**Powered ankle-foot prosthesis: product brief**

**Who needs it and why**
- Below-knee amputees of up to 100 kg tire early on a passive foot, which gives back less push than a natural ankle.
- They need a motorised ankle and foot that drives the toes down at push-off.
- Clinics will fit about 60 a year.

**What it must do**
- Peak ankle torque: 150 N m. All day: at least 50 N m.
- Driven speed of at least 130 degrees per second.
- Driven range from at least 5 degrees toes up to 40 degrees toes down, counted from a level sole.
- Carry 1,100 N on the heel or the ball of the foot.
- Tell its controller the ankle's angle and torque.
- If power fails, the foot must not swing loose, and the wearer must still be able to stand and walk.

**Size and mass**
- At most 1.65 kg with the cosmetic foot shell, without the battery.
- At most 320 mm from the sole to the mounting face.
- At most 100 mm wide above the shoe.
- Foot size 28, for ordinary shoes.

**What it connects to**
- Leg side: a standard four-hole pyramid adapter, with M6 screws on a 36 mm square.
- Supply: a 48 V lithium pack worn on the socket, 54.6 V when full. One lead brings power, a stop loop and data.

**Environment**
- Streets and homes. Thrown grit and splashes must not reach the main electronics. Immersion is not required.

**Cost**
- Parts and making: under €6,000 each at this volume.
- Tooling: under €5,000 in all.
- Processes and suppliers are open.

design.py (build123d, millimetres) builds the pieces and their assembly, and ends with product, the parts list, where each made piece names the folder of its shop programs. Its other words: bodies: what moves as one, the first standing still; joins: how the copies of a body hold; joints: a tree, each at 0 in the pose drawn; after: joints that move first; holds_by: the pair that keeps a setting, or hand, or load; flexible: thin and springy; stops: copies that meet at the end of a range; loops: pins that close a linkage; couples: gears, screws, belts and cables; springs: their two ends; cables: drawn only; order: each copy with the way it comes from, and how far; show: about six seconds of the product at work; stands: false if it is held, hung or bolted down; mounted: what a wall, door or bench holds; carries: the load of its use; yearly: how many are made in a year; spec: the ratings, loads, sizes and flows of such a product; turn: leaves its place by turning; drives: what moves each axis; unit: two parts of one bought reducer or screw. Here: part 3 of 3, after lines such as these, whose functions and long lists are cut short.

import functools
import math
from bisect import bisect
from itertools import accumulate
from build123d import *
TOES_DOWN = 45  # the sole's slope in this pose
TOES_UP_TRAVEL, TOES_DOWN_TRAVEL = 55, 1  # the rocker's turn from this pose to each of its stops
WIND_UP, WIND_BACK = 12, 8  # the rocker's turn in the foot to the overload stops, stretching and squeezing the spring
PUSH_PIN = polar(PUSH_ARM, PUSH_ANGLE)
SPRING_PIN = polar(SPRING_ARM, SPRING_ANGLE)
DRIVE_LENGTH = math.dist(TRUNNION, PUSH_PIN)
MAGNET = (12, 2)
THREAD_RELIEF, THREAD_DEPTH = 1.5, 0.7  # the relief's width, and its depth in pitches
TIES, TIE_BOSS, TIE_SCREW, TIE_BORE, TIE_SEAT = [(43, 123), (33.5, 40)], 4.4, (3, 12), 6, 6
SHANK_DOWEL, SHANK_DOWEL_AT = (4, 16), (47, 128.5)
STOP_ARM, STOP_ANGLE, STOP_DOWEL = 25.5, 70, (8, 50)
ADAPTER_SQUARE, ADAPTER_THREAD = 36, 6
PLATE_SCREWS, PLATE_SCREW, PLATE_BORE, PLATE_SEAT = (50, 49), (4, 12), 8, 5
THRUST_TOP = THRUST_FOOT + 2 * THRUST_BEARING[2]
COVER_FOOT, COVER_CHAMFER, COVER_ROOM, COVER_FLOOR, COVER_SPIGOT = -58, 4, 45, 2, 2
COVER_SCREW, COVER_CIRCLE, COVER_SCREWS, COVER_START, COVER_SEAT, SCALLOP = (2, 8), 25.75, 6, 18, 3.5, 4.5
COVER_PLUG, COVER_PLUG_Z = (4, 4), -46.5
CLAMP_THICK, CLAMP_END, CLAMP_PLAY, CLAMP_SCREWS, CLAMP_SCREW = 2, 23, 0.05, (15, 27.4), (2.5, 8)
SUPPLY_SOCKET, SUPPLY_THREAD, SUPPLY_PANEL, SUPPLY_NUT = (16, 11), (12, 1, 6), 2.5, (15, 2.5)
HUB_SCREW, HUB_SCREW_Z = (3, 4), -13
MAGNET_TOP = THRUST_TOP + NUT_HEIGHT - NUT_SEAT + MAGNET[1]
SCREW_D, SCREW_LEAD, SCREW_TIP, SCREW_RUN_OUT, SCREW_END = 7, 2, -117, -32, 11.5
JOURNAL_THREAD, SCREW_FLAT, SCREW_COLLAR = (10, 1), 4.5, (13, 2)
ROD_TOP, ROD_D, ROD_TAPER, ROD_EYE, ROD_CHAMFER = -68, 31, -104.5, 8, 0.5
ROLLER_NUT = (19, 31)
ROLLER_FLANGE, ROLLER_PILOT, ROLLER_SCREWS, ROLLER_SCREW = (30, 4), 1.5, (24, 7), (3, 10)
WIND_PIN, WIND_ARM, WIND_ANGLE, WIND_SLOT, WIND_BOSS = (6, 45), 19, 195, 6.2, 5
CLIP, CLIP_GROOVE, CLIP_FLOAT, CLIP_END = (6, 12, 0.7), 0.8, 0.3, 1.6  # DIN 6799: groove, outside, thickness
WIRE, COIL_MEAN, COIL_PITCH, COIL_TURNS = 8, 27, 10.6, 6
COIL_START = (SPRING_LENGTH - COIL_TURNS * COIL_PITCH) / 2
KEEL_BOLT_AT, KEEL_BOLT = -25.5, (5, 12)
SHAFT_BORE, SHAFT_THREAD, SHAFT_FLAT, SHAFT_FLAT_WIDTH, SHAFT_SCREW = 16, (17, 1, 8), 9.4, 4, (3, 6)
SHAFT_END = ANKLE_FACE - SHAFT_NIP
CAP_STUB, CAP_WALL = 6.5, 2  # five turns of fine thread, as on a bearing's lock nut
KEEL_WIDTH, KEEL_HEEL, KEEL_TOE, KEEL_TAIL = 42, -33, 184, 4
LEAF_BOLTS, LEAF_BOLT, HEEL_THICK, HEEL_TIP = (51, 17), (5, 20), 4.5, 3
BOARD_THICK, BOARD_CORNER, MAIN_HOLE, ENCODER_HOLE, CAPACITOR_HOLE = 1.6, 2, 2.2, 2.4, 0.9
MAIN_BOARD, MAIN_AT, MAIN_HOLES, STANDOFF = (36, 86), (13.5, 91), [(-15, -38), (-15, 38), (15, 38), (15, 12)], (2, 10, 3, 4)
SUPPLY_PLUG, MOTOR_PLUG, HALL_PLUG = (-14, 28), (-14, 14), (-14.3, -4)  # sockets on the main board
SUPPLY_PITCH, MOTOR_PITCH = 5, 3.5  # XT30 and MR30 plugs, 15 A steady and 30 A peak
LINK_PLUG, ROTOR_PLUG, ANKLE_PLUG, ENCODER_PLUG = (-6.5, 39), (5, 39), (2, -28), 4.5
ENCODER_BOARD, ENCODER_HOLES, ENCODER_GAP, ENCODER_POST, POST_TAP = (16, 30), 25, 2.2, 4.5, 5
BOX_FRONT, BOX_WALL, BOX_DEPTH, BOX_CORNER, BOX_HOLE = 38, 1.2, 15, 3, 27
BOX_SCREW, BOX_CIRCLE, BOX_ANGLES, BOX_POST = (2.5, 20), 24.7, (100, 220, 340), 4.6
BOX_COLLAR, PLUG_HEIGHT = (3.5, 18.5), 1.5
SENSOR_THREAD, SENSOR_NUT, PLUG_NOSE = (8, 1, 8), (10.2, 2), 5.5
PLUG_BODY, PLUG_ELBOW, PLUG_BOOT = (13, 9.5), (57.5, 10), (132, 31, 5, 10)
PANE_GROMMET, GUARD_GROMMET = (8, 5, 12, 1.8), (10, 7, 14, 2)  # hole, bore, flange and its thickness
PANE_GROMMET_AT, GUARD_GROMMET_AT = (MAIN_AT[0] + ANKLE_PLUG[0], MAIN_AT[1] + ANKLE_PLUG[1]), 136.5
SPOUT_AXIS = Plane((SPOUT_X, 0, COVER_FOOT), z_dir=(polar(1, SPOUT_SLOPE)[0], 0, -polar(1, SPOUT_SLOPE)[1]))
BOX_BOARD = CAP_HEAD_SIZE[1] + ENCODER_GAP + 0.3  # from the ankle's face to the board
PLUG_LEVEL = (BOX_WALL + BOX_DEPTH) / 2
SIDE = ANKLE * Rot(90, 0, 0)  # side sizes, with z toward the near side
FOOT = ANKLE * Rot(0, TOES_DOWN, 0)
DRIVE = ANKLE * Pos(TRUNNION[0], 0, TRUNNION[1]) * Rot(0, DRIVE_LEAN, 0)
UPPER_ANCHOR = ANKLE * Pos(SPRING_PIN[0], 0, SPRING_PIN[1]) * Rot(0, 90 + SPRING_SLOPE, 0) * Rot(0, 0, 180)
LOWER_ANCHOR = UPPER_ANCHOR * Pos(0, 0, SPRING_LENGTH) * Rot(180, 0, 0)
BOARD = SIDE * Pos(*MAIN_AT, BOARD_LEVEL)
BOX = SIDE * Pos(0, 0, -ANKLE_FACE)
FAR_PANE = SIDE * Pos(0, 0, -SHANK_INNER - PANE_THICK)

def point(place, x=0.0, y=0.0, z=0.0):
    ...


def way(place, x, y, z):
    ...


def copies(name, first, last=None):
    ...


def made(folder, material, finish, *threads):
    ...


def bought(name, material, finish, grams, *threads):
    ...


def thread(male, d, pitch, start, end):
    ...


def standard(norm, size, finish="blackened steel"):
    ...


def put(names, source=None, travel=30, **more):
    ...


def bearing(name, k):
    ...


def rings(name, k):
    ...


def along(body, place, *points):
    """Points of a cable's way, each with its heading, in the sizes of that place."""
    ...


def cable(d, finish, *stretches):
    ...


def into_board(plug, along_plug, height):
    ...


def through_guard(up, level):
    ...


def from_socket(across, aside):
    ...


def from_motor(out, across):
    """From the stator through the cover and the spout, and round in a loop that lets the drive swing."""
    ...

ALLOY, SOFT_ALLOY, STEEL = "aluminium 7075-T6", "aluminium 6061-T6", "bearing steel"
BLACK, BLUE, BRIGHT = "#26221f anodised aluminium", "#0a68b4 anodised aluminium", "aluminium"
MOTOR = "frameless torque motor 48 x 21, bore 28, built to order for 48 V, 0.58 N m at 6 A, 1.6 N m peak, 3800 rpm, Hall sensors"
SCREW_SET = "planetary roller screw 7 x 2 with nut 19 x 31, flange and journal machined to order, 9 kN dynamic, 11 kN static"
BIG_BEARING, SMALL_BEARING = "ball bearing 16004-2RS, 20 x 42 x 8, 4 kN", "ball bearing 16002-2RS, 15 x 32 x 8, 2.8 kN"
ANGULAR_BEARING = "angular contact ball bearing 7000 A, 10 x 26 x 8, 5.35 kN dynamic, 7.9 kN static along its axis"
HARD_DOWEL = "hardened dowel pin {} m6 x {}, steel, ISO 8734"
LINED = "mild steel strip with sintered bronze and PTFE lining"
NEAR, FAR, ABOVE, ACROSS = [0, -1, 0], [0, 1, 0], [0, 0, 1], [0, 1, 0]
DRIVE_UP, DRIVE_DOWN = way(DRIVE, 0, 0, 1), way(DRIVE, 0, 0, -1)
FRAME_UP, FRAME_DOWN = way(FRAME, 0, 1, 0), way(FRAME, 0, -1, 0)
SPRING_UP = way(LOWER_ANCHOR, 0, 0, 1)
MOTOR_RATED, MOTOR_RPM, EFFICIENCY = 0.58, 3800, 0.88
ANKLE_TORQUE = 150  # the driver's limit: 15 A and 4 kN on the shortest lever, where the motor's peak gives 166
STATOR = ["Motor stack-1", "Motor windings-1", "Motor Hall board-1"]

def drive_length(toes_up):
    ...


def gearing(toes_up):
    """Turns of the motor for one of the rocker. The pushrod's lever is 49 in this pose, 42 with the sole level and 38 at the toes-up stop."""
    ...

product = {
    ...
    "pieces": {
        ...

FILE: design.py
        "Ankle shaft": made("ankle_shaft", ALLOY, "#6b675c anodised aluminium", *[thread(False, *SHAFT_THREAD[:2], (0, 0, s * SHAFT_END), (0, 0, s * (SHAFT_END - SHAFT_THREAD[2]))) for s in (-1, 1)]),
        "Ankle cap": made("ankle_cap", ALLOY, BRIGHT, thread(True, *SHAFT_THREAD[:2], (0, 0, -THREAD_RELIEF), (0, 0, -CAP_STUB))),
        "Magnet cap": made("magnet_cap", ALLOY, BRIGHT, thread(True, *SHAFT_THREAD[:2], (0, 0, -THREAD_RELIEF), (0, 0, -CAP_STUB))),
        "Ankle spacer": made("ankle_spacer", SOFT_ALLOY, BLACK),
        "Box floor": made("box_floor", "PA12", "black plastic"),
        "Encoder box": made("encoder_box", "PA12", "black plastic"),
        "Near pane": made("near_pane", "PC", "clear"),
        "Far pane": made("far_pane", "PC", "clear"),
        "Board guard": made("board_guard", "PA12", "black plastic"),
        "Main board": made("main_board", "FR4", "black plastic"),
        "Encoder board": made("encoder_board", "FR4", "green plastic"),
        "Motor stack": bought(MOTOR, "laminated silicon steel", "steel", 100),
        "Motor windings": bought(MOTOR, "copper, potted", "copper", 42),
        "Motor Hall board": bought(MOTOR, "glass-epoxy board", "green", 2),
        "Motor rotor": bought(MOTOR, "steel ring with neodymium magnets", "nickel", 41),
        "Roller screw": bought(SCREW_SET, STEEL, "bright steel", 48, thread(True, SCREW_D, SCREW_LEAD, (0, 0, SCREW_TIP), (0, 0, SCREW_RUN_OUT)), thread(True, *JOURNAL_THREAD, (0, 0, THRUST_TOP - 1), (0, 0, SCREW_END))),
        "Roller nut": bought(SCREW_SET, STEEL, "blackened steel", 56, thread(False, SCREW_D, SCREW_LEAD, (0, 0, ROD_TOP - ROLLER_PILOT), (0, 0, ROD_TOP + ROLLER_NUT[1]))),
        "Ankle bearing outer ring": bought(BIG_BEARING, STEEL, "ground steel", 22),
        "Ankle bearing seals": bought(BIG_BEARING, "steel balls between nitrile seals", "#4a2a18 plastic", 14),
        "Ankle bearing inner ring": bought(BIG_BEARING, STEEL, "ground steel", 13),
        "Trunnion bearing outer ring": bought(SMALL_BEARING, STEEL, "ground steel", 12),
        "Trunnion bearing seals": bought(SMALL_BEARING, "steel balls between nitrile seals", "#2e1e16 plastic", 6),
        "Trunnion bearing inner ring": bought(SMALL_BEARING, STEEL, "ground steel", 7),
        "Thrust bearing outer ring": bought(ANGULAR_BEARING, STEEL, "ground steel", 13),
        "Thrust bearing inner ring": bought(ANGULAR_BEARING, STEEL, "ground steel", 6),
        "Rocker bush": bought("flanged plain bush 20 x 23 x 11.5, flange 30, plastic, 80 MPa", "PA6-GF30 with solid lubricant", "dark grey plastic", 2.3),
        "Eye bush": bought("wrapped composite bush 8 x 10 x 12", LINED, "tin-plated steel", 2.5),
        "Magnet": {"bought": "MAGNET {}x{}".format(*MAGNET)},  # magnetised across its diameter
        "Toe leaf": bought("carbon toe leaf of a low-profile prosthetic keel, size 28, drilled to order", "carbon fibre laminate", "#151413 plastic", 75),
        "Heel leaf": bought("carbon heel leaf of a low-profile prosthetic keel, size 28, drilled to order", "carbon fibre laminate", "#151413 plastic", 27),
        "Foot shell": bought("low-cut foot shell for that keel, size 28, with toe slot and heel lock", "polyurethane integral-skin foam", "#eeae5c plastic", 156),
        "Keel washer": bought("large or penny washer ISO7093 M5, 15 x 1, zinc steel", "mild steel", "zinc steel", 1.2),
        "Bus capacitor": bought("electrolytic capacitor 470 uF 63 V, 12.5 x 45, clear insulating sleeve", "aluminium", "aluminium", 8),
        "Supply socket": bought("keyed panel socket, 2 power and 4 signal pins, 63 V, 16 A, M12 x 1", "PA6-GF30", "black plastic", 6, thread(True, *SUPPLY_THREAD[:2], (0, 0, 0), (0, 0, -SUPPLY_THREAD[2]))),
        "Sensor socket": bought("keyed push-pull sensor socket, 6 pins, 30 V, 1.5 A, M8 x 1", "PA6-GF30", "black plastic", 1.5, thread(True, *SENSOR_THREAD[:2], (0, 0, 0), (0, 0, -SENSOR_THREAD[2]))),
        "Supply socket nut": bought("notched panel nut M12 x 1", "brass", "nickel", 1.2, thread(False, *SUPPLY_THREAD[:2], (0, 0, 0), (0, 0, -SUPPLY_NUT[1]))),
        "Sensor socket nut": bought("notched panel nut M8 x 1", "brass", "nickel", 0.5, thread(False, *SENSOR_THREAD[:2], (0, 0, 0), (0, 0, -SENSOR_NUT[1]))),
        "Lead sleeve": bought("adhesive-lined heat-shrink sleeve 16/4, 10 long", "polyolefin rubber", "black rubber", 0.5),
        "Pane grommet": bought("rubber grommet for an 8 mm hole, 8 x 5, 1 mm panel", "rubber", "black rubber", 0.48) | {"flexible": True},
        "Guard grommet": bought("rubber grommet for a 10 mm hole, 10 x 7, 1 mm panel", "rubber", "black rubber", 0.65) | {"flexible": True},
        "Sensor plug": bought("keyed push-pull angle plug with moulded boot, 6 pins, 30 V, 1.5 A", "TPU", "black plastic", 5),
        "Standoff": bought("male-female hexagon standoff M2 x 10 + 3, 4 across flats, aluminium", "aluminium", "aluminium", 0.35, thread(True, 2, 0.4, (0, 0, 0), (0, 0, -STANDOFF[2])), thread(False, 2, 0.4, (0, 0, STANDOFF[1] - 5), (0, 0, STANDOFF[1]))),
        "Shank dowel": {"bought": "ISO2338 {}x{}".format(*SHANK_DOWEL)},
        "Stop dowel": bought(HARD_DOWEL.format(*STOP_DOWEL), STEEL, "ground steel", 19.6),
        "Wind-up pin": bought(HARD_DOWEL.format(*WIND_PIN), STEEL, "ground steel", 9.9),
        "Pin clip": {"bought": f"DIN6799 {CLIP[0]}"},
        "Plate screw": standard("ISO4762", PLATE_SCREW, "stainless steel"),
        "Tie screw": standard("ISO4762", TIE_SCREW),
        "Board screw": standard("ISO4762", (2, 5)),
        "Hood screw": standard("ISO4762", (2, 4)),
        "Box screw": standard("ISO7380", BOX_SCREW),
        "Cover screw": standard("ISO4762", COVER_SCREW),
        "Clamp screw": standard("ISO7380", CLAMP_SCREW),
        "Nut screw": standard("ISO7380", ROLLER_SCREW),
        "Keel bolt": standard("ISO7380", KEEL_BOLT),
        "Leaf bolt": standard("ISO7380", LEAF_BOLT),
        "Hub screw": standard("ISO4026", HUB_SCREW),
        "Cover plug": standard("ISO4026", COVER_PLUG),
        "Shaft screw": standard("ISO4026", SHAFT_SCREW),
        "Encoder screw": {"bought": "TAPPING 2.2x6.5"},
    },
    "bodies": {
        "shank": ["Far shank half-1", "Near shank half-1"],
        "foot": ["Foot frame-1", "Ankle shaft-1", "Shaft screw-1", *copies("Ankle spacer", 2), *copies("Ankle bearing inner ring", 2), "Ankle cap-1", "Magnet cap-1", "Magnet-2",
                 "Forefoot pin-1", "Pin clip-3", "Toe leaf-1", "Heel leaf-1", *copies("Keel washer", 3), "Keel bolt-1", *copies("Leaf bolt", 2), "Foot shell-1"],
        "rocker": ["Rocker-1", *copies("Rocker bush", 2), "Wind-up pin-1", "Pushrod pin-1", "Spring pin-1", *copies("Pin clip", 2)],
        "drive": ["Drive housing-1", "Drive cover-1", "Cover plug-1", *copies("Cover screw", COVER_SCREWS), "Cable spout-1", "Lead sleeve-1", *copies("Board screw", 5, 8), *STATOR,
                  *copies("Thrust bearing outer ring", 2), "Bearing clamp-1", *copies("Clamp screw", 4), "Encoder board-2", "Drive hood-1",
                  *copies("Hood screw", 2), "Supply socket-1", "Supply socket nut-1", *copies("Trunnion cap", 2), *copies("Trunnion bearing inner ring", 2)],
        "rotor": ["Roller screw-1", "Rotor hub-1", "Hub screw-1", "Motor rotor-1", "Magnet nut-1", "Magnet-1", *copies("Thrust bearing inner ring", 2)],
        "pushrod": ["Pushrod-1", "Roller nut-1", *copies("Nut screw", 4), "Eye bush-1"],
        "upper anchor": ["Spring anchor-1", "Eye bush-2"],
        "lower anchor": ["Spring anchor-2", "Eye bush-3", "Coil spring-1"],
    },
    "joins": [
        *[[f"{name} bearing outer ring-{k}", half, "press"] for name in ("Ankle", "Trunnion") for k, half in ((1, "Near shank half-1"), (2, "Far shank half-1"))],
        ["Shank dowel-1", "Far shank half-1", "press"],
        *[[can, "Main board-1", join] for can in copies("Bus capacitor", 2) for join in ("solder", "glue")],  # a bead of silicone along each side of each can
        ["Near pane-1", "Near shank half-1", "glue"], ["Far pane-1", "Far shank half-1", "glue"],  # neutral-cure silicone all round the lap
        ["Board guard-1", "Far shank half-1", "glue"],  # the same; a bead on its other edges is the gasket for the near half and the top plate
        ["Pane grommet-1", "Far pane-1", "snap"], ["Guard grommet-1", "Board guard-1", "snap"],  # each is filled with silicone round its leads
        ["Sensor plug-1", "Sensor socket-1", "press"],  # it latches in its socket, and lets go when its sleeve is pulled
        ["Motor stack-1", "Drive housing-1", "glue"], ["Motor rotor-1", "Rotor hub-1", "glue"],
        ["Cover plug-1", "Drive cover-1", "glue"], ["Lead sleeve-1", "Cable spout-1", "glue"],  # threadlocker, and the sleeve's lining
        ["Coil spring-1", "Spring anchor-2", "glue"],  # the epoxy bed; the upper anchor has the same
        ["Magnet-1", "Magnet nut-1", "glue"], ["Magnet-2", "Magnet cap-1", "glue"],
        ["Eye bush-1", "Pushrod-1", "press"], ["Eye bush-2", "Spring anchor-1", "press"], ["Eye bush-3", "Spring anchor-2", "press"],
        *[[bush, "Rocker-1", "press"] for bush in copies("Rocker bush", 2)], ["Wind-up pin-1", "Rocker-1", "press"],
        ["Pin clip-1", "Pushrod pin-1", "snap"], ["Pin clip-2", "Spring pin-1", "snap"], ["Pin clip-3", "Forefoot pin-1", "snap"],
        ["Foot shell-1", "Heel leaf-1", "snap"],
    ],
    "joints": [
        # The ankle's stops act on the rocker, so its range is that with the spring at rest; under load the foot goes further by the wind-up
        {"name": "ankle", "type": "hinge", "on": "shank", "moves": "foot", "at": point(SIDE), "axis": ACROSS, "range": [-TOES_UP_TRAVEL, TOES_DOWN_TRAVEL], "after": {"wind-up": 0}},
        {"name": "wind-up", "type": "hinge", "on": "foot", "moves": "rocker", "at": point(SIDE), "axis": ACROSS, "range": [-WIND_BACK, WIND_UP], "after": {"ankle": -25},
         "holds_by": "load"},  # the ground's push winds it against the spring
        # The linkage sets the trunnion, the stroke, the forefoot pin and the stretch; they have no stops of their own, and their ranges are rounded
        {"name": "trunnion", "type": "hinge", "on": "shank", "moves": "drive", "at": point(DRIVE), "axis": ACROSS, "range": [-5, 2]},
        {"name": "stroke", "type": "slide", "on": "drive", "moves": "pushrod", "at": point(DRIVE, 0, 0, ROD_TOP), "axis": DRIVE_DOWN,
         "range": [round(drive_length(a) - DRIVE_LENGTH, 2) for a in (-TOES_DOWN_TRAVEL, TOES_UP_TRAVEL)]},
        {"name": "rotor", "type": "hinge", "on": "drive", "moves": "rotor", "at": point(DRIVE), "axis": DRIVE_UP},
        {"name": "forefoot pin", "type": "hinge", "on": "foot", "moves": "lower anchor", "at": point(LOWER_ANCHOR), "axis": ACROSS, "range": [-2, 2]},
        {"name": "stretch", "type": "slide", "on": "lower anchor", "moves": "upper anchor", "at": point(UPPER_ANCHOR), "axis": SPRING_UP, "range": [-6, 9]},
    ],
    "loops": [
        {"between": ["pushrod", "rocker"], "at": point(SIDE, *PUSH_PIN), "axis": ACROSS},
        {"between": ["upper anchor", "rocker"], "at": point(SIDE, *SPRING_PIN), "axis": ACROSS},
    ],
    "couples": [{"follows": "rotor", "drive": "stroke", "ratio": 360 / SCREW_LEAD, "between": ["Roller screw-1", "Roller nut-1"], "unit": True}],
    "stops": [
        *[{"joint": "ankle", "at": at, "between": ["Rocker-1", "Stop dowel-1"]} for at in (-TOES_UP_TRAVEL, TOES_DOWN_TRAVEL)],
        *[{"joint": "wind-up", "at": at, "between": ["Wind-up pin-1", "Foot frame-1"]} for at in (-WIND_BACK, WIND_UP)],
    ],
    "springs": [{"copy": "Coil spring-1", "from": ["upper anchor", point(UPPER_ANCHOR, 0, 0, COIL_START)], "to": ["lower anchor", point(LOWER_ANCHOR, 0, 0, COIL_START)]}],
    # The motor drives the rocker, and the foot through the spring, whose release about doubles this speed at push-off
    "drives": [{"joint": "ankle", "by": ["Motor stack-1", "Motor rotor-1"], "rated": round(MOTOR_RATED * gearing(TOES_UP_TRAVEL) * EFFICIENCY), "peak": ANKLE_TORQUE,
                "speed": round(MOTOR_RPM * 6 / gearing(TOES_DOWN / 2))}],
    "carries": [{"on": [leaf], "newtons": 1100, "way": way(FOOT, 0, 0, 1)} for leaf in ("Toe leaf-1", "Heel leaf-1")],  # the ground's push under the wearer
    # Rails. 48 V, 15 A peak: from the wearer's pack through the 16 A supply socket, two wires of 0.75 mm2, an XT30 plug and a 15 A fuse to the bridge.
    #   5 V, 0.6 A: the board's step-down converter; it feeds the Hall sensors and the 3.3 V regulator.
    #   3.3 V, 0.25 A: controller, inertial sensor, CAN transceiver and both encoders.
    # Motor: the three-phase bridge (100 V, 15 A peak, shunts read by Kelvin pairs) through an MR30 plug and three wires of 0.75 mm2;
    #   over a step the current is 5 to 5.8 A rms, of the motor's 6. Hall sensors and winding thermistor: the Hall lead.
    # Rotor encoder and ankle encoder: SPI, each by its own lead.
    # Brake: three more switches on the main board short the phases whenever the bridge is off, also without a supply. The rocker then yields
    #   only 10 degrees a second under the heel's 55 N m, and the foot walks on its spring. They also close above 58 V, when the pack takes no charge.
    # Stop button (at the pack) and CAN: the link lead. The stop loop feeds the gate driver's enable pin, so opening it cuts the drive and sets the brake.
    "cables": [
        *[cable(1.8, finish, from_socket(across, aside), through_guard(0.4 * pin, 1.9), along("shank", SIDE, (1 + 0.4 * pin, 128, 1, 0, -1, -0.3)), into_board(SUPPLY_PLUG, pin, 6))
          for finish, across, aside, pin in (("black rubber", -3, -7.7, -SUPPLY_PITCH / 2), ("red rubber", -1, -5.6, SUPPLY_PITCH / 2))],
        cable(2.5, "black rubber", from_socket(2.2, 6), through_guard(-1, -1.7), into_board(LINK_PLUG, 0, 4)),
        cable(2.5, "black rubber", along("drive", DRIVE, (ENCODER_BOARD[0] / 2 - 1, 0, MAGNET_TOP + ENCODER_GAP + BOARD_THICK + 1.5, 1, 0, 0), (17.2, 0, 9, 0.2, 0, -1)),
              through_guard(1.2, -0.4), along("shank", SIDE, (8, 134, -1.5, 1, -0.3, -0.3)), into_board(ROTOR_PLUG, 0, 4)),
        *[cable(1.8, "black rubber", from_motor(out, across), along("shank", SIDE, (1 - out, 93 + pin, -across, -0.05, 1, 0)), into_board(MOTOR_PLUG, pin, 7))
          for out, across, pin in ((1.4, -2, MOTOR_PITCH), (1.4, 0, 0), (1.4, 2, -MOTOR_PITCH))],
        cable(2.5, "black rubber", from_motor(-1.2, 1.5), along("shank", SIDE, (2.5, 77, -2.5, -0.2, 1, -0.25)), into_board(HALL_PLUG, 0, 4)),
        cable(3.5, "black rubber", along("shank", BOX * Pos(*PLUG_ELBOW, -PLUG_LEVEL) * Rot(0, 0, PLUG_BOOT[0]), (PLUG_BOOT[1], 0, 0, 1, 0, 0)),
              along("shank", SIDE, (22, 54, -42, -0.55, 0.8, 0.25)), along("shank", FAR_PANE, (*PANE_GROMMET_AT, -PANE_GROMMET[3], 0, 0, 1)), along("shank", BOARD, (*ANKLE_PLUG, -4, 0, 0, 1))),
        cable(2.5, "black rubber", along("shank", BOX, (BOX_FRONT + BOX_COLLAR[0] - SENSOR_THREAD[2], PLUG_HEIGHT, -PLUG_LEVEL, -1, 0, 0),
                                         (ENCODER_BOARD[0] / 2 - 1, 0, -BOX_BOARD - BOARD_THICK - 1.5, -1, 0, 0))),
    ],
    # Every screw in metal, the four caps and the magnet nut go in with threadlocker; hood and eave are sealed with silicone
    "order": [
        {"group": "hub", "steps": [put("Rotor hub-1"), put("Motor rotor-1", DRIVE_UP)]},
        {"group": "screw", "steps": [
            put(["Roller screw-1", "Roller nut-1"]), put("Pushrod-1", DRIVE_DOWN, 60), put("Eye bush-1", NEAR), put(copies("Nut screw", 4), DRIVE_UP, 45),
            put("Drive cover-1", DRIVE_UP, 75), put("@hub", DRIVE_UP, 70), put("Hub screw-1", NEAR)]},
        {"group": "hood", "steps": [put("Drive hood-1"), put("Supply socket-1", DRIVE_UP), put("Supply socket nut-1", DRIVE_DOWN)]},
        {"group": "drive", "steps": [
            put("Drive housing-1"), put(STATOR, DRIVE_DOWN, 40), put(rings("Thrust", 1), DRIVE_UP), put(rings("Thrust", 2), DRIVE_UP),
            put("@screw", DRIVE_DOWN, 60), put(copies("Cover screw", COVER_SCREWS), DRIVE_DOWN), put("Magnet nut-1", DRIVE_UP), put("Magnet-1", DRIVE_UP),
            put("Bearing clamp-1", DRIVE_UP), put(copies("Clamp screw", 4), DRIVE_UP), put("Encoder board-2", DRIVE_UP), put(copies("Board screw", 7, 8), DRIVE_UP),
            put("@hood", DRIVE_UP), put(copies("Hood screw", 2), DRIVE_UP), put("Cover plug-1", NEAR),
            {"put": ["Cable spout-1"], "path": [[(COVER_FLOOR + 0.2) * v for v in DRIVE_DOWN], [30 * v for v in way(DRIVE, 1, 0, 0)]]},
            put(copies("Board screw", 5, 6), DRIVE_DOWN), put("Lead sleeve-1", way(DRIVE * SPOUT_AXIS.location, 0, 0, 1), 15)]},
        {"group": "spring", "steps": [
            put("Spring anchor-2"), put("Eye bush-3", NEAR), put("Coil spring-1", SPRING_UP, 30, lead=COIL_PITCH, at=point(LOWER_ANCHOR)),
            put("Spring anchor-1", SPRING_UP, 30, lead=COIL_PITCH, at=point(UPPER_ANCHOR)), put("Eye bush-2", NEAR)]},
        {"group": "linkage", "steps": [
            put("Rocker-1"), put("Rocker bush-1", NEAR), put("Rocker bush-2", FAR), put("@spring", way(SIDE, 0, -1, 0)), put("Spring pin-1", NEAR, 35), put("Pin clip-2", [-1, 0, 0], 12)]},
        {"group": "foot", "steps": [
            put("Foot frame-1"), put("@linkage", FRAME_UP, 70), put("Ankle shaft-1", NEAR, 70), put("Shaft screw-1", FRAME_UP), put("Wind-up pin-1", NEAR, 50),
            put("Forefoot pin-1", NEAR, 40), put("Pin clip-3", [-1, 0, 0], 12), put("Ankle spacer-1", NEAR), put("Ankle spacer-2", FAR),
            put("Toe leaf-1", FRAME_DOWN), put("Keel washer-1", FRAME_DOWN), put("Keel bolt-1", FRAME_DOWN),
            put("Heel leaf-1", FRAME_DOWN), put(copies("Keel washer", 2, 3), FRAME_DOWN), put(copies("Leaf bolt", 2), FRAME_DOWN),
            put("@drive", DRIVE_UP, 40), put("Pushrod pin-1", NEAR, 35), put("Pin clip-1", [-1, 0, 0], 12)]},
        {"group": "board", "steps": [put("Main board-1"), put(copies("Bus capacitor", 2), NEAR)]},
        {"group": "near half", "steps": [put("Near shank half-1"), put(bearing("Ankle", 1), NEAR), put(bearing("Trunnion", 1), NEAR), put("Near pane-1", FAR, 40)]},
        {"group": "box", "steps": [
            put("Encoder box-1"), put("Sensor socket-1", [1, 0, 0]), {"put": ["Sensor socket nut-1"], "path": [[-8, 0, 0], [0, -25, 0]]},
            put("Encoder board-1", NEAR), put(copies("Encoder screw", 2), NEAR)]},
        put("Far shank half-1"), put(bearing("Ankle", 2), FAR), put(bearing("Trunnion", 2), FAR), put(["Shank dowel-1", "Stop dowel-1"], NEAR, 50),
        put("Far pane-1", NEAR, 40), put("Pane grommet-1", NEAR, 40),
        put(copies("Standoff", 4), NEAR, 40), put("@board", NEAR, 40), put(copies("Board screw", 4), NEAR),
        put("Board guard-1", NEAR, 40), put("Guard grommet-1", [-1, 0, 0], 12),
        put("@foot", NEAR, 100), put("Trunnion cap-2", FAR), put("Magnet cap-1", FAR), put("Magnet-2", FAR),
        put("@near half", NEAR, 45), put(copies("Tie screw", 2), FAR, 50), put("Trunnion cap-1", NEAR), put("Ankle cap-1", NEAR),
        put("Top plate-1", ABOVE), put(copies("Plate screw", 4), ABOVE),
        put("Box floor-1", FAR), put("@box", FAR), put(copies("Box screw", 3), FAR), put("Sensor plug-1", [1, 0, 0]),
        {"put": ["Foot shell-1"], "turn": {"at": point(FOOT, KEEL_TOE, 0, -110), "axis": ACROSS, "angle": -14}, "from": way(FOOT, 1, 0, -0.2), "travel": 120},
    ],
    "show": [
        {"move": {"ankle": -53, "wind-up": 0}, "seconds": 1.0},
        {"move": {"ankle": -38, "wind-up": -3}, "seconds": 0.6},
        {"move": {"ankle": -55, "wind-up": 10}, "seconds": 1.2},
        {"move": {"ankle": -20, "wind-up": 0}, "seconds": 0.6},
        {"move": {"ankle": -53, "wind-up": 0}, "seconds": 0.9},
        {"move": {"ankle": 0, "wind-up": 0}, "seconds": 1.5},
    ],
    "stands": False,
    "mounted": ["Top plate-1"],
    "spec": {
        "grams": 1400 + 255,
        "volts": 48,
        "mates": [["Top plate-1", f"holes {ADAPTER_SQUARE}"]],
        "loads": [{"joint": "ankle", "newton_metres": ANKLE_TORQUE}],
    },
}
